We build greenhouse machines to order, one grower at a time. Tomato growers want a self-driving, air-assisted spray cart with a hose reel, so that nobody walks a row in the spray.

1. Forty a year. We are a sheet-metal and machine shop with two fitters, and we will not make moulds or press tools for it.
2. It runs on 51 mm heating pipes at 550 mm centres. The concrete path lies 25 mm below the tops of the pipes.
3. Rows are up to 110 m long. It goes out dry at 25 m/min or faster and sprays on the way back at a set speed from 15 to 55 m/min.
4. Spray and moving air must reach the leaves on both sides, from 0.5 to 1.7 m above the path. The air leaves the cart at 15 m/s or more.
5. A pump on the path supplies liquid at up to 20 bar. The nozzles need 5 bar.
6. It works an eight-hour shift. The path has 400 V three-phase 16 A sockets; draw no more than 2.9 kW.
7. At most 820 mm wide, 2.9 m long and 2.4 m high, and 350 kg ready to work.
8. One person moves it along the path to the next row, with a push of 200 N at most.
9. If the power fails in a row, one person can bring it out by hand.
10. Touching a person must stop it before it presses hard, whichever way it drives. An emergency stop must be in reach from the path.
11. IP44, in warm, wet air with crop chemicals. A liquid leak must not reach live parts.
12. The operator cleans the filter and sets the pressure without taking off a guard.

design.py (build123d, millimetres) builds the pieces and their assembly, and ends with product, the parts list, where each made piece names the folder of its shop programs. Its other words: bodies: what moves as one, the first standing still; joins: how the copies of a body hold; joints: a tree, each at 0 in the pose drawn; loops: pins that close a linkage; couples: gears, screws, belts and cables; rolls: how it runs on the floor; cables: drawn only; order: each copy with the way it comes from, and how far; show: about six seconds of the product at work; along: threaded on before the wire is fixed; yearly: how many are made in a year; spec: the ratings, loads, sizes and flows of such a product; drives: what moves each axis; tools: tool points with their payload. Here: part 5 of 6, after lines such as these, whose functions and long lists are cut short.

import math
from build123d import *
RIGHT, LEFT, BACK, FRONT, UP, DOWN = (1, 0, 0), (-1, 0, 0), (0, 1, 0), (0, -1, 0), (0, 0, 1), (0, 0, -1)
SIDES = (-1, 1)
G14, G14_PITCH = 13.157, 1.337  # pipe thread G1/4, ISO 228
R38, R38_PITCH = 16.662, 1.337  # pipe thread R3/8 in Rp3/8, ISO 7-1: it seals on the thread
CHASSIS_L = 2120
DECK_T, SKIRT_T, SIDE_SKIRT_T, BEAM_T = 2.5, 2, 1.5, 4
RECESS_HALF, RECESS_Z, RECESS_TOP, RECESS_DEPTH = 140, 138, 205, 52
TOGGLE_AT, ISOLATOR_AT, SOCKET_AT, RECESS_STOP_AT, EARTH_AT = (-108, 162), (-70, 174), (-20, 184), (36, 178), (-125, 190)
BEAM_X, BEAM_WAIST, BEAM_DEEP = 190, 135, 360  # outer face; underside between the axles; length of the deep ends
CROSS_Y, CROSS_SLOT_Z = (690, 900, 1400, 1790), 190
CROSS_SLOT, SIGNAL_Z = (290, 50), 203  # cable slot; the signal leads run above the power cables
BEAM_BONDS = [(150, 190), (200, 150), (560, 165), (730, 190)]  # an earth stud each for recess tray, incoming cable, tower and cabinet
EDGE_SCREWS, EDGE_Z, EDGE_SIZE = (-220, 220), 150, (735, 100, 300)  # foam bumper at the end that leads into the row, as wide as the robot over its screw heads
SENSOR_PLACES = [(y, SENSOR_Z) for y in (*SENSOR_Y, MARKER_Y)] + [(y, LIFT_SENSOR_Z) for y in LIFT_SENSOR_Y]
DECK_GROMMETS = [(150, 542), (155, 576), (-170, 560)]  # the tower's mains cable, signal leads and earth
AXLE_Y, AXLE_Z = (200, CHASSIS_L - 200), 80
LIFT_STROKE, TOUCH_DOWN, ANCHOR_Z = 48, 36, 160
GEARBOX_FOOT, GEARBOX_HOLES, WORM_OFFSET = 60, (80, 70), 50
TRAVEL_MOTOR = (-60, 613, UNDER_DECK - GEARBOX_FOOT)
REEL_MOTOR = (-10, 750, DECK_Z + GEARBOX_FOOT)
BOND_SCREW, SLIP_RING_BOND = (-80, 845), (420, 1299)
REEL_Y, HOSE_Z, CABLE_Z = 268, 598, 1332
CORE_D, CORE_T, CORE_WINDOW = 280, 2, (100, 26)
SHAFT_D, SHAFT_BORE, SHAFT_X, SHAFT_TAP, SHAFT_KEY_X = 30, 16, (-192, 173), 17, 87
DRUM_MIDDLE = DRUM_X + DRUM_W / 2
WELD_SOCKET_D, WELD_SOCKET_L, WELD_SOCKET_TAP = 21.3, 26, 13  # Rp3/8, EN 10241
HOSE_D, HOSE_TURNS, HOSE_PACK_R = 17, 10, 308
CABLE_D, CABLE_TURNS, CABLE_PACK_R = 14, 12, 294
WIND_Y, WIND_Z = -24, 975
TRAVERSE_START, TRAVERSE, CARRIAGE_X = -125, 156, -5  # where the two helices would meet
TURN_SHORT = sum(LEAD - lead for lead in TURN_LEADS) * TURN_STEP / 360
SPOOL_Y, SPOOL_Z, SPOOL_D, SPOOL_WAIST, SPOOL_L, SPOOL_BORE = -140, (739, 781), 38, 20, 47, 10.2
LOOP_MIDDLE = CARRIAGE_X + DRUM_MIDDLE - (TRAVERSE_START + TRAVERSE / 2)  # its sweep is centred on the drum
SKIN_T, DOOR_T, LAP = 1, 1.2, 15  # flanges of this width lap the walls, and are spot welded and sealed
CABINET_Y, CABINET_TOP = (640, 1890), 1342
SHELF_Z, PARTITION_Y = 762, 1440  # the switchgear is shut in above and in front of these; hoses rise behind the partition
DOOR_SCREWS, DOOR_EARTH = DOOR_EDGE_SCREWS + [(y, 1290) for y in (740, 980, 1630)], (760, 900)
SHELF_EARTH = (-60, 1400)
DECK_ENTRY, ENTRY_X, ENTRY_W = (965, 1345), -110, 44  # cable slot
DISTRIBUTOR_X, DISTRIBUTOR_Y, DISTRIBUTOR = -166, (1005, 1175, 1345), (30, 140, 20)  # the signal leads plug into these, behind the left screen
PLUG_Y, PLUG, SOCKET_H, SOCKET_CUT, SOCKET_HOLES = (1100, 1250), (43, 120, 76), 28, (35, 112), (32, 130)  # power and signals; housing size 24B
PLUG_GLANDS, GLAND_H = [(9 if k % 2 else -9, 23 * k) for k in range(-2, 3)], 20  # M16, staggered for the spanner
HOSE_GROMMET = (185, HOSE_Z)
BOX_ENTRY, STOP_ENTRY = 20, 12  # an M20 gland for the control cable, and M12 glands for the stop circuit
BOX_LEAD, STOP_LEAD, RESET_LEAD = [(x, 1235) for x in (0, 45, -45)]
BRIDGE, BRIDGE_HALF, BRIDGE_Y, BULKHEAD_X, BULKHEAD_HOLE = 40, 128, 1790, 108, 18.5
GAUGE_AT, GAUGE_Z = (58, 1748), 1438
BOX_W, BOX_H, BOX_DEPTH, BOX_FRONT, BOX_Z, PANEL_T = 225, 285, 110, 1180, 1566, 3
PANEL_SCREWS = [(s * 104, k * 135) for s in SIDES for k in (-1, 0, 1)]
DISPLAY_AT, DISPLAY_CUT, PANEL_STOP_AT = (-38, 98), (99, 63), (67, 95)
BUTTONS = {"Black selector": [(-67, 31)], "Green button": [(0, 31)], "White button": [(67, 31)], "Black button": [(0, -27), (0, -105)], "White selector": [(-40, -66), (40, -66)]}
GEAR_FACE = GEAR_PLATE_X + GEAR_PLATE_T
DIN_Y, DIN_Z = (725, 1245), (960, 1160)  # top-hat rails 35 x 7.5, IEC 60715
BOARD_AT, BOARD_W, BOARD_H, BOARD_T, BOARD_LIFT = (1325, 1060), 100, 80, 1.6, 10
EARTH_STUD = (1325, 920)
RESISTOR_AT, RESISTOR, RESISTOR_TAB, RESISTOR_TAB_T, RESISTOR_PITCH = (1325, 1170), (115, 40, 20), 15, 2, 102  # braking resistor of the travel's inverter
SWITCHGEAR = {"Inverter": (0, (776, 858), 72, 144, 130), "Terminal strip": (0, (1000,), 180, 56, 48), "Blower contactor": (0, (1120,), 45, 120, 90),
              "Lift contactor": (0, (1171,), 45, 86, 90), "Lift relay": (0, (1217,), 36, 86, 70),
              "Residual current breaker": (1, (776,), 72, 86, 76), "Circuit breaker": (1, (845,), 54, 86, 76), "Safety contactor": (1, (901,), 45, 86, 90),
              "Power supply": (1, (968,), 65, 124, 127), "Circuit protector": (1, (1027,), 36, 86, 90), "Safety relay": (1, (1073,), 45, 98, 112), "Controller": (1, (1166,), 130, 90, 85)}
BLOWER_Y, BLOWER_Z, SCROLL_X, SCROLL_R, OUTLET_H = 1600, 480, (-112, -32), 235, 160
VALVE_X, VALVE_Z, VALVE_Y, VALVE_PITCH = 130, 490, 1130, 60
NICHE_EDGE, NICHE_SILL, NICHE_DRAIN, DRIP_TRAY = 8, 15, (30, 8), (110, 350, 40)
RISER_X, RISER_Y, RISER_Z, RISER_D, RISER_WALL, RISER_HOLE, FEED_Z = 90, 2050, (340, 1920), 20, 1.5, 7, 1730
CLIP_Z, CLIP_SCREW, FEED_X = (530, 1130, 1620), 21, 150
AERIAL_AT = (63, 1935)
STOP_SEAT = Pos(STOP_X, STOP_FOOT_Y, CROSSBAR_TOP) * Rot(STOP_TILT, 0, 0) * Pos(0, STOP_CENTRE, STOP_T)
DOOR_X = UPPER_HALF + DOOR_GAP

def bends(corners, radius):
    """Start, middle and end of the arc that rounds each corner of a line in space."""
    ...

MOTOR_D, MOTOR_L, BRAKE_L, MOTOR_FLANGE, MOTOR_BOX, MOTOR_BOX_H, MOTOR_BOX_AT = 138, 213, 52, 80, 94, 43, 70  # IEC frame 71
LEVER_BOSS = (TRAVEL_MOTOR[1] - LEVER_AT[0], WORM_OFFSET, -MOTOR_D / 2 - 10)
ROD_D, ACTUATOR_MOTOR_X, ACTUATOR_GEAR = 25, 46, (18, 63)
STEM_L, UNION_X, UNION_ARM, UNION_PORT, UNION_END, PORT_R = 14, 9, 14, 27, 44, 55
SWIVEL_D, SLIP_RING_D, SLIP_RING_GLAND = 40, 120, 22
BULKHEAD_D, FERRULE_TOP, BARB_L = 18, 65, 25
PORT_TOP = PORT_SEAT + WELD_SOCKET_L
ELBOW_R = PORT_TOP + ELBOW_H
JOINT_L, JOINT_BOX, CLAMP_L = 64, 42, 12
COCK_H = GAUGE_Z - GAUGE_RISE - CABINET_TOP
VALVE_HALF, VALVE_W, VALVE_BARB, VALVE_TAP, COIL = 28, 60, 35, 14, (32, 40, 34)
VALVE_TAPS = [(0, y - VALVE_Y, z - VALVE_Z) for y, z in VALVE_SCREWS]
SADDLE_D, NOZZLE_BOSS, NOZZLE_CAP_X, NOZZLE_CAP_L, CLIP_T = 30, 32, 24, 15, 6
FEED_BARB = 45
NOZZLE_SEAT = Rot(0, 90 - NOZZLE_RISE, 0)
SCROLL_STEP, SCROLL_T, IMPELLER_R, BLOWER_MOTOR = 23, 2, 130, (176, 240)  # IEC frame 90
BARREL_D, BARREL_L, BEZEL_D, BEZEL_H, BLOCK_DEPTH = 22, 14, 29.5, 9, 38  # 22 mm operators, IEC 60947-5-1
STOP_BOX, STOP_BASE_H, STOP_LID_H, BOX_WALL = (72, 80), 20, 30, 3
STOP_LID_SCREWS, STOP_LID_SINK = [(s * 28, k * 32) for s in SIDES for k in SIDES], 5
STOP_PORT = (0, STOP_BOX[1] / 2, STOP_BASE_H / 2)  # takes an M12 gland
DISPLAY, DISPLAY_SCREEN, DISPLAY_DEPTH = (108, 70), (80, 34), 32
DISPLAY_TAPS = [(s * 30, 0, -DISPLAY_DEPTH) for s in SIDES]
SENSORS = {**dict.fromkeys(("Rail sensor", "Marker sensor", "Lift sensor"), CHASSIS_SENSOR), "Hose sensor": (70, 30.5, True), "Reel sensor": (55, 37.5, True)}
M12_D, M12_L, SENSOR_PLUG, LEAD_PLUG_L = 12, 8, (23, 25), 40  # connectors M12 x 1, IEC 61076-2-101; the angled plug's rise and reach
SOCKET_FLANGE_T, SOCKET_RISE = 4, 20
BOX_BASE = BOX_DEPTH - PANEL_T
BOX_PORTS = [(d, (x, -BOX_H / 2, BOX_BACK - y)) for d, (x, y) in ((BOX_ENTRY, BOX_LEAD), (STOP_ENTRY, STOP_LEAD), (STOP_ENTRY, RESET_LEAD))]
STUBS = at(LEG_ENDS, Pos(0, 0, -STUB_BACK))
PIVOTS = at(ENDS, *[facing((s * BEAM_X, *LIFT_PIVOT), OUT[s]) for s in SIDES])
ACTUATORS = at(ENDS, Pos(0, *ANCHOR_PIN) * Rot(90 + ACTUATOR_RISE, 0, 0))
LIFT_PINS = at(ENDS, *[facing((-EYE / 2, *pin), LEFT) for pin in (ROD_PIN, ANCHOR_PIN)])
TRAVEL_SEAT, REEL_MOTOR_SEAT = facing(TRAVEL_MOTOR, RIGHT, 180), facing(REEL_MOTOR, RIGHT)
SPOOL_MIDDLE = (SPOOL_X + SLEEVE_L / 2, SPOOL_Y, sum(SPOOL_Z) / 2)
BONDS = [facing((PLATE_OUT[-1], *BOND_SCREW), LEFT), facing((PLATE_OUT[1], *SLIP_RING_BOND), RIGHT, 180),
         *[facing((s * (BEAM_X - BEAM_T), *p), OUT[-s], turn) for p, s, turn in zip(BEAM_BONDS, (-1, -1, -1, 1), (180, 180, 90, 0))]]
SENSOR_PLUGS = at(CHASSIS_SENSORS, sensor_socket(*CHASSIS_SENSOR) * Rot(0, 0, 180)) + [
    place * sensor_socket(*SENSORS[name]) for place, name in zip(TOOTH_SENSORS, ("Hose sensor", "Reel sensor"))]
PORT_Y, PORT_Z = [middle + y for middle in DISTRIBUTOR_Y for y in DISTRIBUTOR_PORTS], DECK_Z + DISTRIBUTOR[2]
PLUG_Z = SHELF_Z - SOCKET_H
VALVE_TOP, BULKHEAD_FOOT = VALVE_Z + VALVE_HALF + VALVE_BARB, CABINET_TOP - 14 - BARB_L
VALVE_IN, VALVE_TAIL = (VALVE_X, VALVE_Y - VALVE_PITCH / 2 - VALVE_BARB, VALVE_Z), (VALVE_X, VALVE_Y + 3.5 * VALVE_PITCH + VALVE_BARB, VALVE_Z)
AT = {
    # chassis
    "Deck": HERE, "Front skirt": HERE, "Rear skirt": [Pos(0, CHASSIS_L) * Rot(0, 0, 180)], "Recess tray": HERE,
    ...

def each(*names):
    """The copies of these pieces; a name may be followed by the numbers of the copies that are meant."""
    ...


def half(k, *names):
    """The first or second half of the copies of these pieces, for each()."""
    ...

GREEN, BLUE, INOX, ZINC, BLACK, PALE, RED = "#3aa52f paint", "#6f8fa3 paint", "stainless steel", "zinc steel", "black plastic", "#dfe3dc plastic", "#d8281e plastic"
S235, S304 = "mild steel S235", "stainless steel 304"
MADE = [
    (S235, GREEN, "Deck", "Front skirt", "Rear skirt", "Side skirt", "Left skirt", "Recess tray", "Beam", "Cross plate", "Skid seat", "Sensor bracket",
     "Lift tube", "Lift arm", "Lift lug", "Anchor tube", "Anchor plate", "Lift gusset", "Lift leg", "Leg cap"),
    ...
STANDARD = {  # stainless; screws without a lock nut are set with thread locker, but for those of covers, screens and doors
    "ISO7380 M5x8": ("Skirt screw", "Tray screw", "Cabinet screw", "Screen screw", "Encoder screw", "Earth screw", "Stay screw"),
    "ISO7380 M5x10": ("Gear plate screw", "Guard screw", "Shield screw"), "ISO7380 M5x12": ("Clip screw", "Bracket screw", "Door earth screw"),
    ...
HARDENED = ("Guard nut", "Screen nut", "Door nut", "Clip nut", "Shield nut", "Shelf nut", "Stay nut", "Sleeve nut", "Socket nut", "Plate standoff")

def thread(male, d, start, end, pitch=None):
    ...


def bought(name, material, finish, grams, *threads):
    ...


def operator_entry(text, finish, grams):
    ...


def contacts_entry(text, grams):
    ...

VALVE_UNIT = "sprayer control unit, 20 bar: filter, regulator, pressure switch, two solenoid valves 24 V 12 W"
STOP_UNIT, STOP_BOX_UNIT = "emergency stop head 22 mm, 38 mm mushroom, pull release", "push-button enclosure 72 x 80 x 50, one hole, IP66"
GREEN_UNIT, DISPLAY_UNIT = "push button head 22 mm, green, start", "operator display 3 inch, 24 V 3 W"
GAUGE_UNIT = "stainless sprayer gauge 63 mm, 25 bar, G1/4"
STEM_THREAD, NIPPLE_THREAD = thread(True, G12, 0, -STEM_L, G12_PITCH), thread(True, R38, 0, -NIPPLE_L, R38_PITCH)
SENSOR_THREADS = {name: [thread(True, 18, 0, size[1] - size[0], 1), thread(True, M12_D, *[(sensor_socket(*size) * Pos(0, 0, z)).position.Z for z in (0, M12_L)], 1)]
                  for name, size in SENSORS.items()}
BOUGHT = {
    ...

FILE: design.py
    "Shaft plug": bought("screw plug DIN 908 G1/2, stainless, with sealing ring", S304, INOX, 50, STEM_THREAD),
    "Hose elbow": bought("elbow hose tail, taper thread R3/8, for 10 mm hose, stainless", S304, INOX, 45, NIPPLE_THREAD),
    "Weld socket": bought(f"weld-on socket Rp3/8, {WELD_SOCKET_D} x {WELD_SOCKET_L}, stainless, EN 10241", S304, INOX, 32, thread(False, R38, WELD_SOCKET_L, WELD_SOCKET_L - WELD_SOCKET_TAP, R38_PITCH)),
    "Flush plug": bought("hexagon head plug, taper thread R3/8, stainless, DIN 909", S304, INOX, 38, NIPPLE_THREAD),
    "Drip tray": bought("drip pan 350 x 110 x 40", "PP", "grey plastic", 100),
    "Bulkhead fitting": bought("bulkhead union M18 x 1.5 with crimped hose end and hose tail, stainless", S304, INOX, 230, thread(True, BULKHEAD_D, -BRIDGE + 5, -BRIDGE - 14, 1.5)),
    "Bulkhead nut": bought("thin nut M18 x 1.5, stainless", S304, INOX, 12, thread(False, BULKHEAD_D, 0, 6, 1.5)),
    "Gauge cock": bought("bulkhead gauge cock M18 x 1.5, G1/4, stainless", S304, INOX, 150, thread(True, BULKHEAD_D, 0, -14, 1.5), thread(False, G14, COCK_H, COCK_H - 14, G14_PITCH)),
    "Gauge": bought(GAUGE_UNIT, S304, INOX, 120, thread(True, G14, 0, -13, G14_PITCH)), "Gauge dial": bought(GAUGE_UNIT, "aluminium", "#2f9a5c paint", 6),
    "Valve block": bought(VALVE_UNIT, "PP-GF30", BLACK, 1500, *[thread(False, 6, p, (VALVE_TAP, *p[1:])) for p in VALVE_TAPS]), "Valve coil": bought(VALVE_UNIT, "PA6", "grey plastic", 180),
    "Nozzle body": bought("clamp-on anti-drip nozzle body for 20 mm tube, M16 x 1.5", "PP", BLACK, 25,
                          thread(True, 16, *[tuple((NOZZLE_SEAT * Pos(0, 0, z)).position) for z in (NOZZLE_CAP_X - 2, NOZZLE_BOSS)], 1.5)),
    "Nozzle cap": bought("ribbed nozzle cap M16 x 1.5 with hollow-cone tip, 0.8 l/min at 5 bar", "acetal (POM)", "yellow plastic", 5, thread(False, 16, 0, NOZZLE_BOSS - NOZZLE_CAP_X, 1.5)),
    "Riser feed": bought("clamp-on feed elbow for 20 mm tube, tail for 10 mm hose", "PP", BLACK, 25), "Pipe clip": bought("pipe clip for 20 mm tube, one M5 screw", "PP", BLACK, 8),
    "Carriage bush": bought("flanged plain bush 18 x 20 x 12, flange 26, plastic", "acetal (POM)", "dark grey plastic", 1.5),
    **{name: bought(f"{kind}, 24 V PNP, IP67, M12 socket, with lock nut", "brass", "nickel plated", 60, *SENSOR_THREADS[name])
       for kind, names in (("inductive sensor M18 x 1, range 12 mm", ("Rail sensor", "Lift sensor")), ("magnetic sensor M18 x 1, range 70 mm", ("Marker sensor",))) for name in names},
    **{name: bought(f"Hall tooth sensor M18 x 1, {SENSORS[name][0]} long, gap to 3 mm, 24 V PNP, M12 socket, with lock nut", "brass", "nickel plated", 60, *SENSOR_THREADS[name])
       for name in ("Hose sensor", "Reel sensor")},
    "Safety edge": bought("foam safety bumper 735 x 100 x 300 on an aluminium rail, overtravel 200, 24 V, two channels, ISO 13856-3", "aluminium", "black rubber", 2700,
                          *[thread(False, 6, (x, 0, 0), (x, 0, 12)) for x in EDGE_SCREWS]),
    "Aerial": bought("puck aerial for the remote control, 868 MHz, M12 x 1", "ABS", BLACK, 30, thread(True, 12, 0, -12, 1)),
    "Toggle switch": bought("sealed toggle switch, M12 bush, one pole, on-off-on, 24 V 10 A", "brass", "nickel plated", 26, thread(True, 12, 0.5, 12, 1)),
    "Main switch handle": operator_entry("main switch handle 22 mm, red", RED, 20), "Main switch": contacts_entry("main switch, 4 poles, 400 V 20 A, shrouded to IP65, with fixing ring", 110),
    "Pendant socket": operator_entry("panel socket 22 mm, 5 poles, 24 V", BLACK, 15), "Socket insert": contacts_entry("terminal insert for a 22 mm socket, with fixing ring", 20),
    "Contact block": contacts_entry("contact block 2 NO, 24 V 3 A, with fixing ring", 22),
    "Stop collar": operator_entry(STOP_UNIT, PALE, 14), "Stop head": bought(STOP_UNIT, "PA6", RED, 14), "Stop contacts": contacts_entry("contact block 2 NC, 24 V 3 A, with fixing ring", 32),
    "Stop disc": bought("emergency stop legend disc 60 mm", "PC", "#f0dc1e plastic", 3),
    "Stop box": bought(STOP_BOX_UNIT, "PC", BLACK, 45, *[thread(False, 4, (*p, STOP_BASE_H), (*p, STOP_BASE_H - 14)) for p in STOP_LID_SCREWS],
                       thread(False, STOP_ENTRY, STOP_PORT, (0, STOP_PORT[1] - BOX_WALL, STOP_PORT[2]), 1.5)), "Stop lid": bought(STOP_BOX_UNIT, "PC", PALE, 55),
    "Control box": bought("enclosure base 225 x 285 x 107, IP65, with a gasket in its rim", "PC", PALE, 690,
                          *[thread(False, d, (x, y, z), (x, y + BOX_WALL, z), 1.5) for d, (x, y, z) in BOX_PORTS],
                          *[thread(False, 4, (*p, BOX_BASE), (*p, BOX_BASE - 12)) for p in PANEL_SCREWS]),
    "Box gland": bought("cable gland M20, for 8 to 13 mm, IP68, with sealing washer", "PA6", "grey plastic", 10, thread(True, BOX_ENTRY, 0, -8, 1.5)),
    "Display clamp": bought("panel bracket for a 3 inch display", "steel", ZINC, 55),
    "Display": bought(DISPLAY_UNIT, "ABS", BLACK, 180, *[thread(False, 4, p, (*p[:2], p[2] + 10)) for p in DISPLAY_TAPS]), "Display screen": bought(DISPLAY_UNIT, "glass", "#9fe0b0 plastic", 8),
    "Green button bezel": operator_entry(GREEN_UNIT, PALE, 12), "Green button": bought(GREEN_UNIT, "PC", "#1c9c78 plastic", 2),
    "White button": operator_entry("push button head 22 mm, white, reset", PALE, 14), "Black button": operator_entry("push button head 22 mm, black, jog", BLACK, 14),
    "Black selector": operator_entry("selector switch head 22 mm, black, two positions", BLACK, 18), "White selector": operator_entry("selector switch head 22 mm, white, two positions", PALE, 18),
    "DIN rail": bought("top-hat rail 35 x 7.5, 520 long", "steel", ZINC, 190),
    "Inverter": bought("frequency inverter 0.37 kW, 400 V, 1.2 A, safe torque off, brake chopper", "PC-ABS", "dark grey plastic", 900),
    "Braking resistor": bought("braking resistor 400 ohm 60 W, 850 V, self-protecting, in an aluminium case 115 x 40 x 20, IP54", "aluminium", "aluminium", 160),
    "Terminal strip": bought("terminal strip, 36 ways, 400 V 24 A", "PA6", "grey plastic", 350),
    "Blower contactor": bought("motor starter 1.5 kW 400 V with overload relay, coil 24 V", "PA6", BLACK, 480),
    "Residual current breaker": bought("residual current breaker, 4 poles, 25 A, 30 mA, type B", "PA6", "white plastic", 350),
    "Circuit breaker": bought("circuit breaker, 3 poles, C10", "PA6", "white plastic", 330), "Safety contactor": bought("contactor, 3 poles, 400 V 16 A, coil 24 V", "PA6", BLACK, 360),
    "Power supply": bought("three-phase power supply, 3 x 400 V without neutral to 24 V 20 A, 30 A for 4 s, for top-hat rail", "PC-ABS", "#2f5d9e plastic", 870),
    "Circuit protector": bought("electronic circuit protector 24 V, two channels, 12 A (24 A to start) and 6 A, for top-hat rail", "PA6", "grey plastic", 120),
    "Lift contactor": bought("DC contactor, 2 poles, 24 V 32 A, mirror contact, coil 24 V 0.3 A", "PA6", BLACK, 360),
    "Lift relay": bought("reversing relay for DC motors, 24 V 20 A, 40 A inrush, for top-hat rail", "PA6", "grey plastic", 140),
    "Safety relay": bought("configurable safety relay, two channels, 24 V, 20 inputs, speed monitor, monitored reset, four outputs of 2 A", "PA6", "yellow plastic", 260),
    "Controller": bought("programmable controller with radio receiver, 24 V, 24 inputs, 16 outputs", "PC-ABS", "grey plastic", 450),
}
PIECES = {**{name: {"folder": name.lower().replace(" ", "_"), "material": material, "finish": finish} for material, finish, *names in MADE for name in names},
          **{name: {"bought": size, "finish": INOX, **({"material": "hardened stainless steel 420"} if name in HARDENED else {})} for size, names in STANDARD.items() for name in names}, **BOUGHT}

# ---------------------------------------------------------------- what moves, and what holds

ON_AXLE = ("Axle", "Axle bearing ring", "Axle grub screw", "Rail roller", "Roller key", "Roller washer", "Roller bolt")
ON_REEL = ("Reel shaft", "Reel core", "Shaft plug", "Reel key", "Reel sprocket", "Reel sprocket screw", "Reel bearing ring", "Reel grub screw", "Core strip", "Hand cover", "Hand cover screw", "Hand cover nut")
ON_LIFT = ("Lift tube", "Lift arm", "Lift lug", "Lift gusset", "Lift leg", "Tube cap", "Leg cap", "Stub axle", "Pivot bush", "Wheel washer", "Wheel bolt")
LIFTS = ("front", "rear")

BODIES = {
    "frame": each("Deck"),
    "travel motor": each("Travel motor shaft", ("Travel sprocket", 2), ("Travel sprocket screw", 2)),
    "drive axle": each(*half(0, *ON_AXLE), "Sprocket key", ("Travel sprocket", 1), ("Travel sprocket screw", 1)),
    "idle axle": each(*half(1, *ON_AXLE), "Encoder hub", "Encoder grub screw"),
    "reel motor": each("Reel motor shaft", "Slip clutch", "Clutch screw"),
    "hose reel": each(*half(0, *ON_REEL), "Hose flange", "Reel rim", "Wound hose", ("Weld socket", 1), "Hose elbow", ("Hose clamp", 1), "Take-off sprocket", "Take-off screw", "Swivel stem"),
    "cable reel": each(*half(1, *ON_REEL), "Cable flange", "Wound cable", ("Weld socket", 2), "Cable joint", "Slip ring rotor"),
    "diamond screw": each("Diamond screw", "Screw bearing ring", "Screw grub screw", "Screw sprocket", "Screw sprocket screw"),
    "carriage": each("Carriage", "Carriage bush", "Keeper screw", "Dog", "Dog cap", "Dog cap screw", "Arm pad", "Pad screw", "Upper arm", "Lower arm", "Loop lug", "Loop bar", "Cable loop",
                     "Loop bolt", "Loop nut", "Roller sleeve", "Roller link", "Hose roller screw", "Hose roller nut"),
    "lower guide roller": each(("Hose roller", 1)), "upper guide roller": each(("Hose roller", 2)), "impeller": each("Impeller"),
    **{f"{end} lift": each(*half(k, *ON_LIFT)) for k, end in enumerate(LIFTS)},
    **{f"{end} actuator": each(("Actuator", k + 1), ("Actuator pin", 2 * k + 2), ("Actuator nut", 2 * k + 2)) for k, end in enumerate(LIFTS)},
    **{f"{end} rod": each(("Actuator rod", k + 1), ("Actuator pin", 2 * k + 1), ("Actuator nut", 2 * k + 1)) for k, end in enumerate(LIFTS)},
    **{f"lift wheel {n}": [wheel] for n, wheel in enumerate(each("Lift wheel"), 1)},
}


def join(how, one, *others):
    """Joins each of the others to the one copy."""
    return [[other, each(one)[0], how] for other in each(*others)]


UPPER_OUTLETS, LOWER_OUTLETS = ("Air outlet", 6, 12), ("Air outlet", *range(1, 6), *range(7, 12))
SLEEVE_NUTS = ("Sleeve nut", *range(1, 7), *range(9, 15)), ("Sleeve nut", 7, 8, 15, 16)
FRONT_NUTS, REAR_NUTS, DECK_NUTS = ("Skirt nut", 1, 2, 8, 9), ("Skirt nut", 3, 4, 10, 11), ("Skirt nut", 5, 6, 7, 12, 13, 14)
LEFT_SCREEN_NUTS, RIGHT_SCREEN_NUTS = ("Screen nut", *range(1, 7)), ("Screen nut", *range(7, 15))


def flange_nuts(n):
    return "Hand cover nut", *range(3 * n + 1, 3 * n + 4)


JOINS = [
    *join("weld", "Deck", "Front skirt", "Rear skirt", "Beam", "Cross plate"), *join("weld", "Front skirt", "Beam"), *join("weld", "Rear skirt", "Beam"),
    *join("weld", ("Beam", 1), "Skid seat", "Cross plate", "Anchor tube", ("Axle stud", 1, 2, 5, 6)),
    *join("weld", ("Beam", 2), "Skid seat", "Cross plate", "Anchor tube", "Sensor bracket", ("Axle stud", 3, 4, 7, 8)), *join("weld", "Anchor tube", "Anchor plate"),
    *[pair for k in (0, 1) for pair in join("weld", ("Lift tube", k + 1), *half(k, "Lift arm", "Lift lug", "Lift gusset", "Lift leg", "Tube cap"))],
    *[[*pair, "weld"] for names in (("Lift gusset", "Lift arm"), ("Leg cap", "Lift leg"), ("Stub axle", "Leg cap")) for pair in zip(*map(each, names))],
    *[[bush, arm, "press"] for bush, arm in zip(each("Pivot bush"), each("Lift arm"))],
    *join("weld", "Left plate", "Left post", "Crossbar", "Tie bar", "Portal beam", ("Portal column", 1), "Left stand", ("Reel stud", 1, 2, 5, 6)),
    *join("weld", "Right plate", "Right post", "Crossbar", "Tie bar", "Portal beam", ("Portal column", 2), "Right stand", ("Reel stud", 3, 4, 7, 8)),
    *join("weld", ("Reel shaft", 1), "Hose flange"), *join("weld", ("Reel core", 1), "Hose flange"), *join("weld", ("Reel shaft", 2), "Cable flange"), *join("weld", ("Reel core", 2), "Cable flange"),
    *[[rim, flange, "weld"] for rim, flange in zip(each("Reel rim"), each("Hose flange"))],
    *[[socket, pipe, "weld"] for socket, pipe in zip(each("Weld socket"), each("Reel shaft", "Riser"))],
    *[pair for n, flange in enumerate(each("Hose flange", "Cable flange")) for pair in [[nut, flange, "press"] for nut in each(flange_nuts(n))]],
    *join("linked", ("Reel core", 1), "Wound hose"), *join("linked", ("Reel core", 2), "Wound cable"),
    *join("weld", ("Arm pad", 1), "Lower arm"), *join("weld", ("Arm pad", 2), "Upper arm"), *join("weld", "Loop bar", "Loop lug", "Cable loop"),
    *join("press", "Recess tray", "Tray nut"), *join("snap", ("Beam", 2), "Beam grommet"), *join("press", "Carriage", "Carriage bush"), *join("press", "Chain guard", "Guard nut"), *join("weld", "Right cover", "Hood"),
    # walls, shelf and partition are spot welded on their flanges, and the laps are sealed
    *[pair for wall in ("Left wall", "Right wall") for pair in join("weld", wall, "Front wall", "Rear wall", "Shelf", "Partition", "Cabinet top")],
    *join("weld", "Shelf", "Front wall", "Partition"), *join("weld", "Cabinet top", "Front wall", "Rear wall", "Partition", "Box post"),
    *join("weld", "Door", ("Door hook", 1, 2, 3)), *join("weld", "Rear door", ("Door hook", 4)),
    *join("press", "Left wall", "Plate standoff", LEFT_SCREEN_NUTS), *join("press", "Right wall", "Door nut", RIGHT_SCREEN_NUTS),
    *join("weld", "Right wall", "Valve bracket", "Niche end"), *join("weld", "Valve bracket", "Niche end"), *join("rests", "Valve bracket", "Drip tray"),
    *[[grommet, wall, "snap"] for grommet, wall in zip(each("Niche grommet"), each("Niche end", *["Valve bracket"] * 4))],
    *join("snap", "Front wall", "Grommet"), *join("snap", "Deck", "Deck grommet"), *join("snap", "Lower mast", "Aerial grommet"),
    *join("press", "Deck", DECK_NUTS, "Cabinet nut", "Distributor nut"), *join("press", "Front skirt", FRONT_NUTS), *join("press", "Rear skirt", REAR_NUTS), *join("press", "Chain shield", "Shield nut"),
    *join("press", "Shelf", "Shelf nut", "Socket nut"), *join("press", "Rear wall", "Stay nut"), *[pair for k in (0, 1) for pair in join("press", ("Sleeve half", k + 1), SLEEVE_NUTS[k])],
    *join("weld", "Post plate", "Cabinet top", "Left wall", "Right wall"), *[[cap, post, "press"] for cap, post in zip(each("Post cap"), each("Box post"))],
    *[[strip, edge, "snap"] for strip, edge in zip(each("Cross plate strip", "Deck strip", "Core strip"), each("Cross plate", "Deck", "Reel core"))],
    *[[clamp, tail, "crimp"] for clamp, tail in zip(each("Hose clamp", "Gauge hose clamp"), each("Hose elbow", *["Valve block"] * 3, "Bulkhead fitting", "Riser feed", "Swivel", "Valve block", "Gauge cock"))],
    *join("glue", "Door", "Door seal"), *join("glue", "Rear door", "Rear door seal"),
    *join("glue", "Gauge", "Gauge dial"),  # the dial lies behind the gauge's crimped window
    *[pair for name, unit in SWITCHGEAR.items() for pair in join("snap", ("DIN rail", unit[0] + 1), name)],
    *join("glue", "Lower mast", "Blower gasket"),
    *join("weld", "Lower mast", "Mast foot", "Lower back", "Mast ear", LOWER_OUTLETS), *join("weld", "Lower back", "Mast foot", ("Sleeve half", 2)),
    *join("weld", "Upper mast", "Upper back", "Mast lid", "Wire bracket", UPPER_OUTLETS), *join("weld", "Mast lid", "Mast fin"), *join("weld", "Guard wire", "Wire bracket"),
    *join("press", "Lower back", "Clip nut"),
    *[pair for k in (0, 1) for pair in join("weld", ("Riser", k + 1), *half(k, "Riser cap")) + join("clamp", ("Riser", k + 1), *half(k, "Nozzle body", "Riser feed", "Pipe clip"))],
]


def hinge(name, y, z, on="frame"):
    return {"name": name, "type": "hinge", "on": on, "moves": name, "at": [0, y, z], "axis": [1, 0, 0]}


def lift_joints(k, end):
    """A frame swings its two wheels down when its actuator draws in."""
    def along(name, on, place, kind="hinge"):
        return {"name": name, "type": kind, "on": on, "moves": name, "at": list(place.position), "axis": list(place.z_axis.direction)}

    return [along(f"{end} lift", "frame", PIVOTS[2 * k]), along(f"{end} actuator", "frame", LIFT_PINS[2 * k + 1]),
            {**along(f"{end} rod", f"{end} actuator", ACTUATORS[k], "slide"), "range": [-LIFT_STROKE, 0]},
            *[along(f"lift wheel {n + 1}", f"{end} lift", AT["Lift wheel"][n]) for n in (2 * k, 2 * k + 1)]]


JOINTS = [
    hinge("travel motor", *TRAVEL_MOTOR[1:]), hinge("drive axle", AXLE_Y[0], AXLE_Z), hinge("idle axle", AXLE_Y[1], AXLE_Z),
    hinge("reel motor", *REEL_MOTOR[1:]), hinge("hose reel", REEL_Y, HOSE_Z), hinge("cable reel", REEL_Y, CABLE_Z), hinge("diamond screw", WIND_Y, WIND_Z),
    {"name": "traverse", "type": "slide", "on": "frame", "moves": "carriage", "at": [CARRIAGE_X, WIND_Y, WIND_Z], "axis": [1, 0, 0],
     "range": [TRAVERSE_START + TURN_SHORT - CARRIAGE_X, TRAVERSE_START + TRAVERSE - TURN_SHORT - CARRIAGE_X]},  # from end curve to end curve
    hinge("lower guide roller", SPOOL_Y, SPOOL_Z[0], "carriage"), hinge("upper guide roller", SPOOL_Y, SPOOL_Z[1], "carriage"), hinge("impeller", BLOWER_Y, BLOWER_Z),
    *lift_joints(0, LIFTS[0]), *lift_joints(1, LIFTS[1]),
]

# ---------------------------------------------------------------- order of assembly


def put(way, travel, *names):
    return [{"put": each(*names), "from": list(way), "travel": travel}]


def fit(travel, *names):
    """Brings the copies in along their own axes; those that lie the same way go in one step."""
    ways = {}
    for copy in each(*names):
        name, number = copy.rsplit("-", 1)
        way = AT[name][int(number) - 1].z_axis.direction * math.copysign(1, travel)
        ways.setdefault(tuple(round(v, 4) + 0 for v in way), []).append(copy)
    return [{"put": copies, "from": list(way), "travel": abs(travel)} for way, copies in ways.items()]


def first(*names):
    return [{"put": each(*names)}]


def wound(*names):
    return [{"put": each(name), "in_place": "wound"} for name in names]


def group(name, way, travel, *steps):
    """Builds a group aside, then brings it in."""
    return [{"group": name, "steps": sum(steps, [])}, {"put": ["@" + name], **({"from": list(way), "travel": travel} if travel else {"path": way})}]


def through_door(rise, *names):
    return [{"put": each(*names), "path": [[0, 0, rise], [0, -200, 0], [400, 0, 0]]}]


def reel_steps(k, flange, *joint_steps):
    shaft, core, strip, covers, cover_screws, key, wheel, screw, plug = half(
        k, "Reel shaft", "Reel core", "Core strip", "Hand cover", "Hand cover screw", "Reel key", "Reel sprocket", "Reel sprocket screw", "Shaft plug")
    left, right = [group(f"{flange.lower()} {n}", way, travel, first((flange, n)), fit(10, flange_nuts(2 * k + n - 1))) for n, way, travel in ((1, LEFT, 100), (2, RIGHT, 140))]
    return (first(shaft) + fit(20, ("Weld socket", k + 1)) + left + put(RIGHT, 320, core) + right + put(BACK, 230, strip) + list(joint_steps) + fit(130, covers) + fit(20, cover_screws)
            + put(BACK, 20, key) + put(RIGHT, 130, wheel) + fit(40, screw, plug))


def through_hand_hole(name, *moves):
    return {"put": each(name), "path": [*map(list, moves), [-200, 0, 0]]}


def riser_steps(k):
    riser, cap, plug, nozzles, tips, feed, clips = half(k, "Riser", "Riser cap", "Flush plug", "Nozzle body", "Nozzle cap", "Riser feed", "Pipe clip")
    saddles = sorted([(name, n) for name, *numbers in (nozzles, feed, clips) for n in numbers], key=lambda copy: AT[copy[0]][copy[1] - 1].position.Z)
    return (first(riser) + fit(10, cap, ("Weld socket", k + 3)) + sum([put(UP, RISER_Z[1] + 30 - AT[name][n - 1].position.Z, (name, n)) for name, n in saddles], [])
            + fit(20, tips, plug))


def operator_steps(n):
    return fit(30, ("Stop collar", n), ("Stop head", n)) + fit(-40, ("Stop contacts", n))


def lift_steps(k):
    tube, arms, lug, gussets, legs, caps, _, _, bushes, washers, bolts, wheels, body, rod = half(k, *ON_LIFT, "Lift wheel", "Actuator", "Actuator rod")
    inward, sides = (BACK, (LEFT, RIGHT)) if k == 0 else (FRONT, (RIGHT, LEFT))
    outward = [round(v, 4) for v in STUBS[2 * k].z_axis.direction]
    stubs = [group(f"stub {n}", outward, 20, first(("Leg cap", n)), fit(20, ("Stub axle", n))) for n in (2 * k + 1, 2 * k + 2)]
    return (first(tube) + put(sides[0], 130, arms[:2]) + put(sides[1], 130, arms[::2]) + put(inward, 40, lug) + put(UP, 130, gussets) + fit(40, legs) + sum(stubs, [])
            + put(sides[0], 20, caps[:2]) + put(sides[1], 20, caps[::2])
            + fit(20, bushes) + fit(60, wheels) + fit(20, washers) + fit(30, bolts) + fit(-50, body, rod) + fit(50, ("Actuator pin", 2 * k + 1)) + fit(20, ("Actuator nut", 2 * k + 1)))


SLOPE = tuple(round(v, 4) for v in STOP_SEAT.z_axis.direction)
ORDER = [
    # chassis
    *first("Deck"), *fit(20, DECK_NUTS, "Cabinet nut", "Distributor nut"), *group("front skirt", DOWN, 200, first("Front skirt"), fit(20, FRONT_NUTS)),
    *group("rear skirt", DOWN, 200, first("Rear skirt"), fit(20, REAR_NUTS)), *put(DOWN, 200, "Beam"), *put(DOWN, 200, "Cross plate"), *put(DOWN, 20, "Skid seat"),
    *put(DOWN, 130, "Sensor bracket"), *fit(40, "Axle stud"), *group("anchor", DOWN, 100, first("Anchor tube"), put(DOWN, 40, "Anchor plate")),
    *group("recess", [[0, 110, 0], [0, 0, -200]], 0, first("Recess tray"), fit(10, "Tray nut"), fit(-40, "Toggle switch"), fit(40, "Toggle nut", "Main switch handle", "Pendant socket"),
           fit(-40, "Main switch", "Socket insert"), operator_steps(3), fit(10, ("Ring terminal", 2)), fit(20, ("Earth screw", 2))),
    *fit(20, "Tray screw"), *put(BACK, 20, "Safety edge"), *fit(20, "Edge screw"), *fit(120, "Rail sensor", "Marker sensor", "Lift sensor"),
    *fit(20, "Beam grommet", "Deck grommet", "Deck strip"),
    *[{"put": each(("Sensor plug", n)), "path": [[0, 0, 15], [0, math.copysign(45, CHASSIS_L / 2 - y), 0], [0, 0, -200]]} for n, (y, _) in enumerate(SENSOR_PLACES, 1)],
    {"put": each("Cross plate strip"), "path": [[0, 20, 0], [0, 0, -200]]}, *fit(30, ("Bond screw", 3, 4, 5, 6)),
    *[{"put": each((name, *numbers)), "path": [[x, 0, 0], [0, 0, -200]]} for name in ("Bond terminal", "Bond nut") for numbers, x in (((3, 4, 5), 30), ((6,), -30))],
    *put(UP, 20, "Distributor"), *fit(20, "Distributor screw"), *fit(20, "Lead plug"),
    *group("drive axle", DOWN, 120, first(("Axle", 1)), put(BACK, 20, "Sprocket key"), put(RIGHT, 350, ("Travel sprocket", 1)), fit(30, ("Travel sprocket screw", 1))),
    *group("idle axle", DOWN, 120, first(("Axle", 2)), put(RIGHT, 220, "Encoder", "Encoder hub"), fit(20, "Encoder grub screw")),
    *fit(220, "Axle bearing", "Axle bearing ring"), *fit(30, "Axle bearing nut"), *fit(20, "Axle grub screw"),
    {"put": each("Encoder screw"), "path": [[-60, 0, 0], [0, 80, 0], [0, 0, -150]]}, *put(BACK, 20, "Roller key"),
    *fit(150, "Rail roller"), *fit(40, "Roller washer"), *fit(40, "Roller bolt"),
    *group("travel drive", DOWN, 220, first("Travel gearmotor", "Travel motor shaft", "Release switch"), put(RIGHT, 50, ("Travel sprocket", 2)), fit(30, ("Travel sprocket screw", 2))),
    *fit(30, "Travel motor bolt"), *fit(250, "Brake lever"), *wound("Travel chain"), *put(DOWN, 40, "Skid"), *fit(50, "Skid bolt"),
    # tower
    *group("tower", UP, 100, first("Left plate"), put(RIGHT, 30, "Tie bar", "Portal beam"), put(RIGHT, 30, "Right plate"), put(FRONT, 30, "Left post", "Right post"), put(FRONT, 30, "Crossbar"),
           put(LEFT, 30, ("Portal column", 1)), put(RIGHT, 30, ("Portal column", 2)), fit(40, "Left stand", "Right stand", "Reel stud")),
    *put(UP, 30, "Stop bracket"), *fit(20, "Bracket screw"),
    *fit(40, "Foot bolt"), *fit(250, "Foot nut"), *fit(30, ("Bond screw", 1, 2)), *fit(20, ("Bond terminal", 1, 2)), *fit(20, ("Bond nut", 1, 2)),
    *fit(20, "Cable clamp"), *fit(60, "Chain tensioner"), *fit(40, "Tensioner bolt"),
    *group("hose reel", BACK, 700, reel_steps(0, "Hose flange", through_hand_hole("Hose elbow", (0, 30, 0)), through_hand_hole(("Hose clamp", 1), (0, 0, 18), (0, 30, 0), (0, 0, -35))),
           put(LEFT, 100, ("Reel rim", 1)), put(RIGHT, 140, ("Reel rim", 2)), put(RIGHT, 100, "Take-off sprocket"), fit(30, "Take-off screw"), wound("Wound hose")),
    *fit(60, *half(0, "Reel bearing", "Reel bearing ring")),
    *group("level wind", [[0, 0, 40], [0, 85, 0], [0, 0, 520]], 0, first("Carriage"), fit(20, "Carriage bush"), fit(20, "Keeper screw"), put(RIGHT, 200, "Guide rod"),
           put(RIGHT, 200, "Diamond screw"), put(LEFT, 40, ("Cheek", 1)),
           put(RIGHT, 70, ("Cheek", 2)), fit(30, "Guide rod screw"), fit(70, "Screw bearing", "Screw bearing ring"), fit(20, "Screw bearing screw"), fit(20, "Screw grub screw"),
           put(RIGHT, 40, "Screw sprocket"), fit(30, "Screw sprocket screw"), put(FRONT, 50, "Dog"), fit(40, "Dog cap"), fit(20, "Dog cap screw"), put(RIGHT, 300, "Tie rod")),
    *fit(30, "Tie rod screw", "Cheek screw"),
    *group("upper arm", UP, 200, first(("Arm pad", 2)), put(FRONT, 20, "Upper arm")),
    *group("cable loop", RIGHT, 60, first("Loop bar"), put(LEFT, 20, "Loop lug"), put(UP, 20, "Cable loop")), *fit(30, "Loop bolt"), *fit(20, "Loop nut"),
    *group("lower arm", [[0, 0, -75], [0, -150, 0]], 0, first(("Arm pad", 1)), put(FRONT, 20, "Lower arm")), *fit(30, "Pad screw"),
    *put(RIGHT, 60, "Roller sleeve"), *put(RIGHT, 60, "Hose roller"), *put(RIGHT, 20, "Roller link"), *fit(80, "Hose roller screw"), *fit(20, "Hose roller nut"),
    *group("cable reel", UP, 450, reel_steps(1, "Cable flange", through_hand_hole("Cable joint", (0, 16, 0))), wound("Wound cable")),
    *fit(60, *half(1, "Reel bearing", "Reel bearing ring")), *fit(30, "Reel bearing nut"), *fit(20, "Reel grub screw"),
    *fit(50, "Hose sensor", "Reel sensor"), *fit(20, ("Sensor plug", 6, 7)),
    *fit(60, "Swivel", "Swivel stem"), *fit(60, "Slip ring", "Slip ring rotor"), *fit(80, "Torque arm screw"), *fit(-20, ("Hose clamp", 9)),
    *group("reel drive", UP, 200, first("Reel gearmotor", "Reel motor shaft"), put(RIGHT, 120, ("Slip clutch", 1)), put(RIGHT, 70, ("Slip clutch", 2)), fit(20, "Clutch screw")),
    *fit(30, "Reel motor bolt"), *wound("Hose reel chain", "Cable reel chain", "Level wind chain"),
    *group("chain guard", FRONT, 80, first("Chain guard"), fit(10, "Guard nut")), *fit(20, "Guard screw"),
    *group("chain shield", [[0, 40, 0], [0, 0, 1200]], 0, first("Chain shield"), fit(10, "Shield nut")), *fit(20, "Shield screw"),
    *group("stop box", SLOPE, 30, first("Stop box"), fit(20, ("Stop gland", 1))), *fit(30, "Stop box washer"), *fit(30, "Stop box screw"),
    *group("stop lid", SLOPE, 50, first("Stop lid"), fit(10, ("Stop disc", 1)), operator_steps(1)), *fit(50, "Stop lid screw"),
    # blower
    *fit(30, "Buffer"), *fit(30, "Buffer nut"), *put(UP, 100, "Blower", "Impeller"), *fit(30, "Blower bolt"),
    # cabinet and controls
    *group("cabinet", UP, 600, first("Left wall"), fit(20, LEFT_SCREEN_NUTS), fit(-20, "Plate standoff"),
           group("shelf", RIGHT, 30, first("Shelf"), fit(20, "Shelf nut", "Socket nut"), put(DOWN, 40, "Cabinet socket"), fit(20, "Socket screw")), put(FRONT, 30, "Front wall"),
           group("partition", BACK, 30, first("Partition"), fit(20, ("Stop gland", 6)), fit(20, ("Stop gland nut", 3))), group("rear wall", BACK, 30, first("Rear wall"), fit(20, "Stay nut")),
           group("right wall", RIGHT, 220, first("Right wall"), fit(20, RIGHT_SCREEN_NUTS, "Door nut"), put(LEFT, 80, "Valve bracket"), put(LEFT, 130, "Niche end"), fit(20, "Niche grommet"),
                 group("valves", RIGHT, 160, first("Valve block", "Valve coil"), fit(-20, ("Hose clamp", 2, 3, 4), ("Gauge hose clamp", 1))), fit(20, "Valve screw")),
           group("top", UP, 30, first("Cabinet top"), put(DOWN, 20, "Post plate")), put(UP, 30, "Box post"), fit(20, "Post cap"),
           fit(20, "Grommet", ("Box gland", 2), ("Stop gland", 4, 5)), through_door(-120, "Box gland nut", ("Stop gland nut", 1, 2)),
           put(UP, 30, "Hose bridge"), fit(100, "Bridge bolt", "Bulkhead fitting", "Gauge cock"), through_door(-120, "Bridge nut", "Bulkhead nut"),
           through_door(-120, ("Hose clamp", 5, 6), ("Gauge hose clamp", 2)), through_door(60, ("Ring terminal", 3)), through_door(60, ("Earth screw", 3)), put(UP, 30, "Gauge", "Gauge dial")),
    *fit(20, "Cabinet screw"), {"put": each("Cabinet plug"), "path": [[0, 0, -80], [-200, 0, 0]]},
    *group("switchgear", RIGHT, 330, first("Gear plate"), fit(20, "DIN rail"), fit(20, "Rail screw"),
           fit(20, *SWITCHGEAR), fit(20, "Braking resistor"), fit(20, "Resistor screw"),
           fit(20, "Board standoff"), fit(20, "Driver board"), fit(20, "Board screw"), fit(10, ("Ring terminal", 1)), fit(20, ("Earth screw", 1))),
    *fit(20, "Gear plate screw"),
    *group("control box", FRONT, 30, first("Control box"), fit(20, ("Box gland", 1), ("Stop gland", 2, 3))), *fit(120, "Box washer"), *fit(160, "Box screw"), *fit(20, "Box nut"),
    *group("control panel", FRONT, 60, first("Control panel"), fit(50, "Display", "Display screen"), fit(-50, "Display clamp"), fit(20, "Display screw"),
           fit(30, *BUTTONS, "Green button bezel"), fit(-40, "Contact block"), fit(10, ("Stop disc", 2)), operator_steps(2)),
    *fit(20, "Panel screw"),
    # mast
    *group("lower mast", BACK, 200, first("Lower mast"), put(BACK, 120, LOWER_OUTLETS), put(FRONT, 40, "Mast ear"), fit(20, "Aerial grommet"),
           group("lower back", BACK, 30, first("Lower back"), fit(20, "Clip nut")), put(DOWN, 20, "Mast foot"),
           *[group(f"sleeve {k + 1}", UP, 70, first(("Sleeve half", k + 1)), fit(20, SLEEVE_NUTS[k])) for k in (0, 1)], put(FRONT, 150, "Mast band"), fit(20, "Band screw"),
           put(FRONT, 20, "Blower gasket")),
    *fit(30, "Mast bolt"), *fit(30, "Mast nut"), *fit(20, "Stay screw"),
    *group("upper mast", UP, 90, first("Upper mast"), put(BACK, 120, UPPER_OUTLETS), put(BACK, 30, "Upper back"), put(UP, 20, "Mast lid"), put(UP, 20, "Mast fin"),
           put(LEFT, 20, ("Wire bracket", 1)), put(RIGHT, 20, ("Wire bracket", 2)), put(UP, 90, "Guard wire"), fit(20, "Aerial"),
           [{"put": each("Aerial nut"), "path": [[0, 0, -30], [-AERIAL_AT[0], 0, 0], [0, 0, -400]]}]),
    *fit(20, "Upper mast screw"), *group("left riser", BACK, 80, riser_steps(0)), *group("right riser", BACK, 80, riser_steps(1)), *fit(20, "Clip screw"),
    *fit(-20, ("Hose clamp", 7, 8)),
    # lift wheels
    *group("front lift", DOWN, 220, lift_steps(0)), *group("rear lift", DOWN, 220, lift_steps(1)),
    *fit(20, "Pivot sleeve"), *fit(40, "Pivot bolt"), *fit(20, "Pivot nut"), *fit(50, ("Actuator pin", 2, 4)), *fit(20, ("Actuator nut", 2, 4)),
    # covers
    *put(LEFT, 30, "Left skirt", "Screen"), *put(RIGHT, 30, "Side skirt", "Clutch cover", "Motor screen"), *fit(20, "Skirt screw", "Screen screw"),
    {"put": each("Drip tray"), "path": [[0, 0, NICHE_SILL + 5], [300, 0, 0]]},
    *put(LEFT, 120, "Left cover"), *group("right cover", RIGHT, 200, first("Right cover"), put(LEFT, 30, "Hood")), *fit(10, "Cover washer"), *fit(20, "Cover screw"),
    *group("door", [[0, -14, 14], [40, 0, 0]], 0, first("Door"), put(LEFT, 20, ("Door hook", 1, 2, 3)), put(LEFT, 20, "Door seal"),
           fit(20, "Door earth screw"), fit(20, ("Ring terminal", 4)), fit(20, "Door earth nut")),
    *group("rear door", [[0, 0, 14], [40, 0, 0]], 0, first("Rear door"), put(LEFT, 20, ("Door hook", 4)), put(LEFT, 20, "Rear door seal")), *fit(10, "Door cup"), *fit(30, "Door screw"),
]

# ---------------------------------------------------------------- hoses and cables


def line(d, *corners, finish="black rubber", body="frame", start=None):
    """A hose or cable along straight runs, bent at three and a half diameters; it may start on another body."""
    points = [Vector(c) for c in corners]
    ways = [(b - a).normalized() for a, b in zip(points, points[1:])]
    stations = [(start or body, points[0], ways[0])]
    for (before, _, after), into, out in zip(bends(corners, 3.5 * d), ways, ways[1:]):
        stations += [(body, before, into), (body, after, out)]
    stations.append((body, points[-1], ways[-1]))
    return {"d": d, "finish": finish, "through": [[on, [round(v, 2) for v in p], [round(v, 3) for v in way]] for on, p, way in stations]}


def free_line(d, finish, *stations):
    return {"d": d, "finish": finish, "through": [[body, list(p), [round(v, 3) for v in Vector(way).normalized()]] for body, p, way in stations]}


def plug_gland(plug, k):
    return ENTRY_X + PLUG_GLANDS[k][0], PLUG_Y[plug] + PLUG_GLANDS[k][1]


def to_plug(d, gland, z, *corners, finish="black rubber", start=None):
    """From its last corner to the height z under a gland of a cabinet plug, and up into it."""
    return line(d, *corners, (*gland, z), (*gland, PLUG_Z - PLUG[2] - GLAND_H), finish=finish, start=start)


def to_slot(y, last):
    """On along the chassis from the last corner, across to the deck's cable slot at y, and up through it."""
    x, _, z = last
    return ([(x, y, z)] if x != ENTRY_X else []) + [(ENTRY_X, y, z), (ENTRY_X, y, LOOP_Z)]


def under_deck(d, y, gland, *corners, **words):
    return to_plug(d, gland, 520, *corners, *to_slot(y, corners[-1]), **words)


def to_port(d, n, z, *corners):
    """From its last corner to the height z over a distributor's port, and down into its plug."""
    return line(d, *corners, (DISTRIBUTOR_X, PORT_Y[n], z), (DISTRIBUTOR_X, PORT_Y[n], PORT_Z + LEAD_PLUG_L), finish=SIGNAL)


def signal_lead(d, n, *corners):
    return to_port(d, n, LOOP_Z, *corners, *to_slot(PORT_Y[n], corners[-1]))


def sensor_lead(k):
    """Where the lead leaves a sensor's plug."""
    return tuple((SENSOR_PLUGS[k] * Pos(SENSOR_PLUG[1], 0, SENSOR_PLUG[0])).position)


def through_beam(k, lane):
    """From a chassis sensor's plug in through the beam's grommet."""
    _, y, z = start = sensor_lead(k)
    return [start, *([(BEAM_X + 32, y, z), (BEAM_X + 32, y, SIGNAL_Z)] if z < SIGNAL_Z - 1 else []), (lane, y, SIGNAL_Z)]


def bond_lead(k, *reaches):
    """Points along the barrel of an earth stud's terminal, from its end on."""
    return [tuple((BONDS[k] * Pos(22 + reach, 0, 3)).position) for reach in (0, *reaches)]


def from_recess(point, depth, turn_y):
    return [(point[0], y, point[1]) for y in (RECESS_DEPTH + SKIRT_T + depth, turn_y)]


def gear_point(name, dy=0, up=0, n=0):
    """A terminal on the upper (1) or lower (-1) shoulder of a unit on the rails."""
    rail, middles, _, height, depth = SWITCHGEAR[name]
    return GEAR_FACE + 0.75 * depth, middles[n] + dy, DIN_Z[rail] + 0.44 * height * up


def gear_end(name, dy, up, n=0, x=ENTRY_X):
    """A point on the top (1) or underside (-1) of a unit on the rails."""
    rail, middles, _, height, _ = SWITCHGEAR[name]
    return x, middles[n] + dy, DIN_Z[rail] + height / 2 * up


def on_board(place):
    return GEAR_FACE + BOARD_LIFT + BOARD_T, BOARD_AT[0] + place[0], BOARD_AT[1] + place[1]


def jumper(d, a, b, stand=25, finish="black rubber"):
    return line(d, a, (stand, *a[1:]), (stand, *b[1:]), b, finish=finish)


def to_end(d, end, lane_z, *start, finish="grey rubber"):
    return line(d, *start, (end[0], end[1], lane_z), end, finish=finish)


HOSE, EARTH, SIGNAL, MAINS = "#2c2e30 rubber", "#b5c422 rubber", "grey rubber", "black rubber"
PORT_X, POWER_Z, LOOP_Z, SOCKET_TOP = SHAFT_X[1] + UNION_PORT, CROSS_SLOT_Z, PORT_Z + LEAD_PLUG_L + 25, SHELF_Z + SOCKET_RISE
POWER_WAY, SIGNAL_WAY = [[y - 48 + 16 * k for k in range(7)] for y in PLUG_Y]
POWER_RISE, LIFT_RISE = [PLUG_Y[0] + 17 * k for k in (-1, 0, 1)], [PLUG_Y[1] + 10, PLUG_Y[1] + 30]  # in the deck's slot, between the distributors' leads
TRAVEL_BOX = (TRAVEL_MOTOR[1] - MOTOR_FLANGE - MOTOR_BOX_AT, TRAVEL_MOTOR[2] - WORM_OFFSET + MOTOR_BOX / 2)
REEL_BOX = (REEL_MOTOR[1] + MOTOR_FLANGE + MOTOR_BOX_AT, REEL_MOTOR[2] + WORM_OFFSET + MOTOR_BOX / 2)
BLOWER_BOX = (SCROLL_X[1] + MOTOR_BOX_AT, BLOWER_Y - MOTOR_BOX / 2, BLOWER_Z + BLOWER_MOTOR[0] / 2 + 20)
CONTACT_Y, GLAND_Z = BOX_FRONT + PANEL_T + BLOCK_DEPTH, BOX_Z - BOX_H / 2 + 14
HOME_JOG = BUTTONS["Black button"][1]
PANEL_LEADS = [((DISPLAY_AT[0], DISPLAY_AT[1] - 22), BOX_FRONT + DISPLAY_DEPTH, BOX_LEAD), ((HOME_JOG[0] - 9, HOME_JOG[1]), CONTACT_Y, RESET_LEAD),
               *[(p, CONTACT_Y, RESET_LEAD if name == "White button" else BOX_LEAD) for name, points in BUTTONS.items() for p in points]]
TOWER_STOP = [tuple((STOP_SEAT * Pos(0, y, STOP_BASE_H / 2)).position) for y in (20, 85)]
TOWER_LEADS = [(DECK_GROMMETS[1][0] + 5.2 * k, DECK_GROMMETS[1][1]) for k in (-1, 0, 1)]
# The hose curls once round the shaft, the way it is wound, and both lines meet the core's window at a flat angle
DRUM_CURL, WINDOW_WAY = [((ELBOW_R, BARB_L), UP), ((-5, 78), FRONT), ((-70, 13), DOWN), ((20, -77), BACK)], (0, 0.42, 0.91)
CORES = [Vector(3, 0).rotate(Axis.Z, 72 * k) for k in range(5)]
ACTUATOR_LEADS = [[tuple((place * Pos(ACTUATOR_MOTOR_X, 0, ACTUATOR_GEAR[0] - reach)).position) for reach in (0, 60)] for place in ACTUATORS]
RELEASE_LEAD = tuple((TRAVEL_SEAT * Pos(LEVER_BOSS) * Pos(-36, -10, -2)).position)
LINES = [
    # liquid: pump, hose, elbow, hollow shaft, swivel, valves, bulkheads, risers
    free_line(HOSE_D, "#55595a rubber", ("carriage", (SPOOL_MIDDLE[0], 150, 890), (0, -0.92, -0.39)), ("carriage", SPOOL_MIDDLE, (0, -1, -0.36)),
              ("frame", (30, -426, 710), (0, -1, -0.07)), ("frame", (30, -1060, 704), (0, -1, 0.02))),
    free_line(HOSE_D, HOSE, *[("hose reel", (DRUM_MIDDLE, REEL_Y + y, HOSE_Z + z), way) for (y, z), way in [*DRUM_CURL, ((CORE_D / 2 - 1, 0), WINDOW_WAY)]]),
    line(HOSE_D, (PORT_X, REEL_Y + PORT_R, HOSE_Z), (PORT_X, 450, HOSE_Z), (HOSE_GROMMET[0], 560, HOSE_Z), (HOSE_GROMMET[0], 760, HOSE_Z), (VALVE_X, 980, VALVE_Z), VALVE_IN, finish=HOSE),
    line(HOSE_D, (VALVE_X, VALVE_Y + 3 * VALVE_PITCH, VALVE_TOP), (VALVE_X, VALVE_Y + 3 * VALVE_PITCH, 688), (BULKHEAD_X, BRIDGE_Y, 688), (BULKHEAD_X, BRIDGE_Y, BULKHEAD_FOOT), finish=HOSE),
    line(HOSE_D, (VALVE_X, VALVE_Y + 2 * VALVE_PITCH, VALVE_TOP), (VALVE_X, VALVE_Y + 2 * VALVE_PITCH, 713), (20, 1830, 713), (20, 1830, 950),
         (-BULKHEAD_X, BRIDGE_Y, 1200), (-BULKHEAD_X, BRIDGE_Y, BULKHEAD_FOOT), finish=HOSE),
    line(8, VALVE_TAIL, (VALVE_X, 1455, VALVE_Z), (VALVE_X, 1455, 636), (*GAUGE_AT, 636), (*GAUGE_AT, BULKHEAD_FOOT), finish=HOSE),
    *[free_line(HOSE_D, HOSE, ("frame", (s * BULKHEAD_X, BRIDGE_Y, CABINET_TOP + BRIDGE + FERRULE_TOP), UP), ("frame", (s * FEED_X, 1880, 1655), (s * 0.05, 0.62, 0.78)),
                ("frame", (s * FEED_X, RISER_Y - FEED_BARB, FEED_Z), BACK)) for s in SIDES],
    # mains
    free_line(CABLE_D, "#8f9493 rubber", ("carriage", (LOOP_MIDDLE, 170, 1617), (0, -0.945, -0.326)), ("carriage", (LOOP_MIDDLE, -172, 1497), (0, -1, -0.32)),
              ("frame", (21, -429, 1429), (0, -1, -0.23)), ("frame", (21, -960, 1340), (0, -1, -0.1))),
    free_line(CABLE_D, MAINS, ("cable reel", (DRUM_MIDDLE, REEL_Y + PORT_TOP + JOINT_L - 2, CABLE_Z), BACK), ("cable reel", (DRUM_MIDDLE, REEL_Y + CORE_D / 2 - 2, CABLE_Z + 26), WINDOW_WAY)),
    *[line(3.4, (DRUM_MIDDLE + c.X, REEL_Y + PORT_TOP + 11, CABLE_Z + c.Y), (DRUM_MIDDLE + c.X, REEL_Y + c.X - 3.3, CABLE_Z + c.Y),
           *[(x, REEL_Y + c.X, CABLE_Z + c.Y) for x in (SHAFT_X[1] - 60, PORT_X)], body="cable reel") for c in CORES],
    line(12, (PORT_X, REEL_Y + SLIP_RING_D / 2 + SLIP_RING_GLAND, CABLE_Z), (PORT_X, 400, CABLE_Z), (*DECK_GROMMETS[0], CABLE_Z), (*DECK_GROMMETS[0], POWER_Z), (DECK_GROMMETS[0][0], 165, POWER_Z),
         *from_recess((ISOLATOR_AT[0] + 9, ISOLATOR_AT[1]), 55, 165)[::-1]),
    under_deck(10, POWER_RISE[1], plug_gland(0, 2), *from_recess((ISOLATOR_AT[0] - 9, ISOLATOR_AT[1]), 55, 183), (66, 183, POWER_Z)),
    line(10, (ENTRY_X, POWER_WAY[4], SOCKET_TOP), (ENTRY_X, POWER_WAY[4], 810), (*gear_end("Terminal strip", 75, -1)[:2], 880), gear_end("Terminal strip", 75, -1)),
    jumper(8, gear_point("Terminal strip", -45, 1), gear_point("Residual current breaker", 0, -1)),
    jumper(8, gear_point("Residual current breaker", 0, 1), gear_point("Circuit breaker", 0, 1)),
    jumper(8, gear_point("Circuit breaker", -5, -1), gear_point("Safety contactor", 5, -1)),
    jumper(7, gear_point("Circuit breaker", 18, 1), gear_point("Power supply", -15, 1), 75),
    *[jumper(7, gear_point("Safety contactor", 12 * n - 14, 1), gear_point("Inverter", 0, 1, n), 45 + 12 * n) for n in (0, 1)],

    jumper(6, gear_point("Inverter", -22, 1, 1), (GEAR_FACE + RESISTOR[2], RESISTOR_AT[0] - 30, RESISTOR_AT[1]), 120),
    jumper(7, gear_point("Safety contactor", 12, 1), gear_point("Blower contactor", 0, 1), 45),
    *[to_end(9, gear_end("Inverter", 0, -1, n), z, (ENTRY_X, POWER_WAY[n], SOCKET_TOP), (ENTRY_X, POWER_WAY[n], z), finish=MAINS) for n, z in enumerate((820, 835))],
    line(10, (ENTRY_X, POWER_WAY[5], SOCKET_TOP), (ENTRY_X, POWER_WAY[5], gear_end("Blower contactor", 0, -1)[2])),
    to_plug(9, plug_gland(0, 0), 560, (ENTRY_X, REEL_BOX[0] + 30, REEL_BOX[1]), (ENTRY_X, REEL_BOX[0] + 30, 560)),
    under_deck(9, POWER_RISE[0], plug_gland(0, 1), (-150, *TRAVEL_BOX), (-150, TRAVEL_BOX[0], 215), (-150, 560, 215), (-150, 650, POWER_Z), (-150, 760, POWER_Z), (ENTRY_X, 870, POWER_Z)),
    to_plug(10, plug_gland(0, 4), BLOWER_BOX[2], BLOWER_BOX, (BLOWER_BOX[0], plug_gland(0, 4)[1], BLOWER_BOX[2])),
    # earth, ahead of the plug: slip ring to tower, tower to chassis, the incoming cable's core to chassis, chassis to recess tray
    line(4, *bond_lead(1, 26), *[(PORT_X - 8, REEL_Y + y, CABLE_Z - 27) for y in (82, 53)], finish=EARTH),
    line(4, *bond_lead(0, 58), (-211, 100, BOND_SCREW[1]), (-211, DECK_GROMMETS[2][1], BOND_SCREW[1]), (*DECK_GROMMETS[2], 700), (*DECK_GROMMETS[2], 228), *bond_lead(4, 13)[::-1], finish=EARTH),
    line(4, *from_recess((ISOLATOR_AT[0], ISOLATOR_AT[1] - 14), 55, bond_lead(3, 28)[1][1]), *bond_lead(3, 28)[::-1], finish=EARTH),
    line(4, *bond_lead(2, BEAM_BONDS[0][0] - 22 - RECESS_DEPTH - SKIRT_T - 3), (EARTH_AT[0] - 22, RECESS_DEPTH + SKIRT_T + 3, EARTH_AT[1]), finish=EARTH),
    # earth, on from the chassis through the plug
    under_deck(5, POWER_RISE[2], plug_gland(0, 3), *bond_lead(5, 23), (160, 815, POWER_Z - 12), (130, 865, POWER_Z), finish=EARTH),
    line(4, (ENTRY_X, POWER_WAY[2], SOCKET_TOP), (ENTRY_X, POWER_WAY[2], 800), (*gear_end("Terminal strip", 50, -1)[:2], 885), gear_end("Terminal strip", 50, -1), finish=EARTH),
    jumper(4, gear_point("Terminal strip", 80, -1), (GEAR_FACE + 6, EARTH_STUD[0], EARTH_STUD[1] - 16), -20, EARTH),
    jumper(4, gear_point("Terminal strip", -20, 1), gear_point("Power supply", -20, -1), 10, EARTH),
    line(4, *[(SHELF_EARTH[0], y, SHELF_Z + SKIN_T + 3) for y in (SHELF_EARTH[1] - 22, 1025)], (ENTRY_X, 1025, 880), gear_end("Terminal strip", 25, -1), finish=EARTH),
    to_end(4, gear_end("Terminal strip", 0, -1), 870, *[(DOOR_X - 3, DOOR_EARTH[0] + y, DOOR_EARTH[1]) for y in (22, 70)], (100, 1050, 790), (40, 800, 790), finish=EARTH),
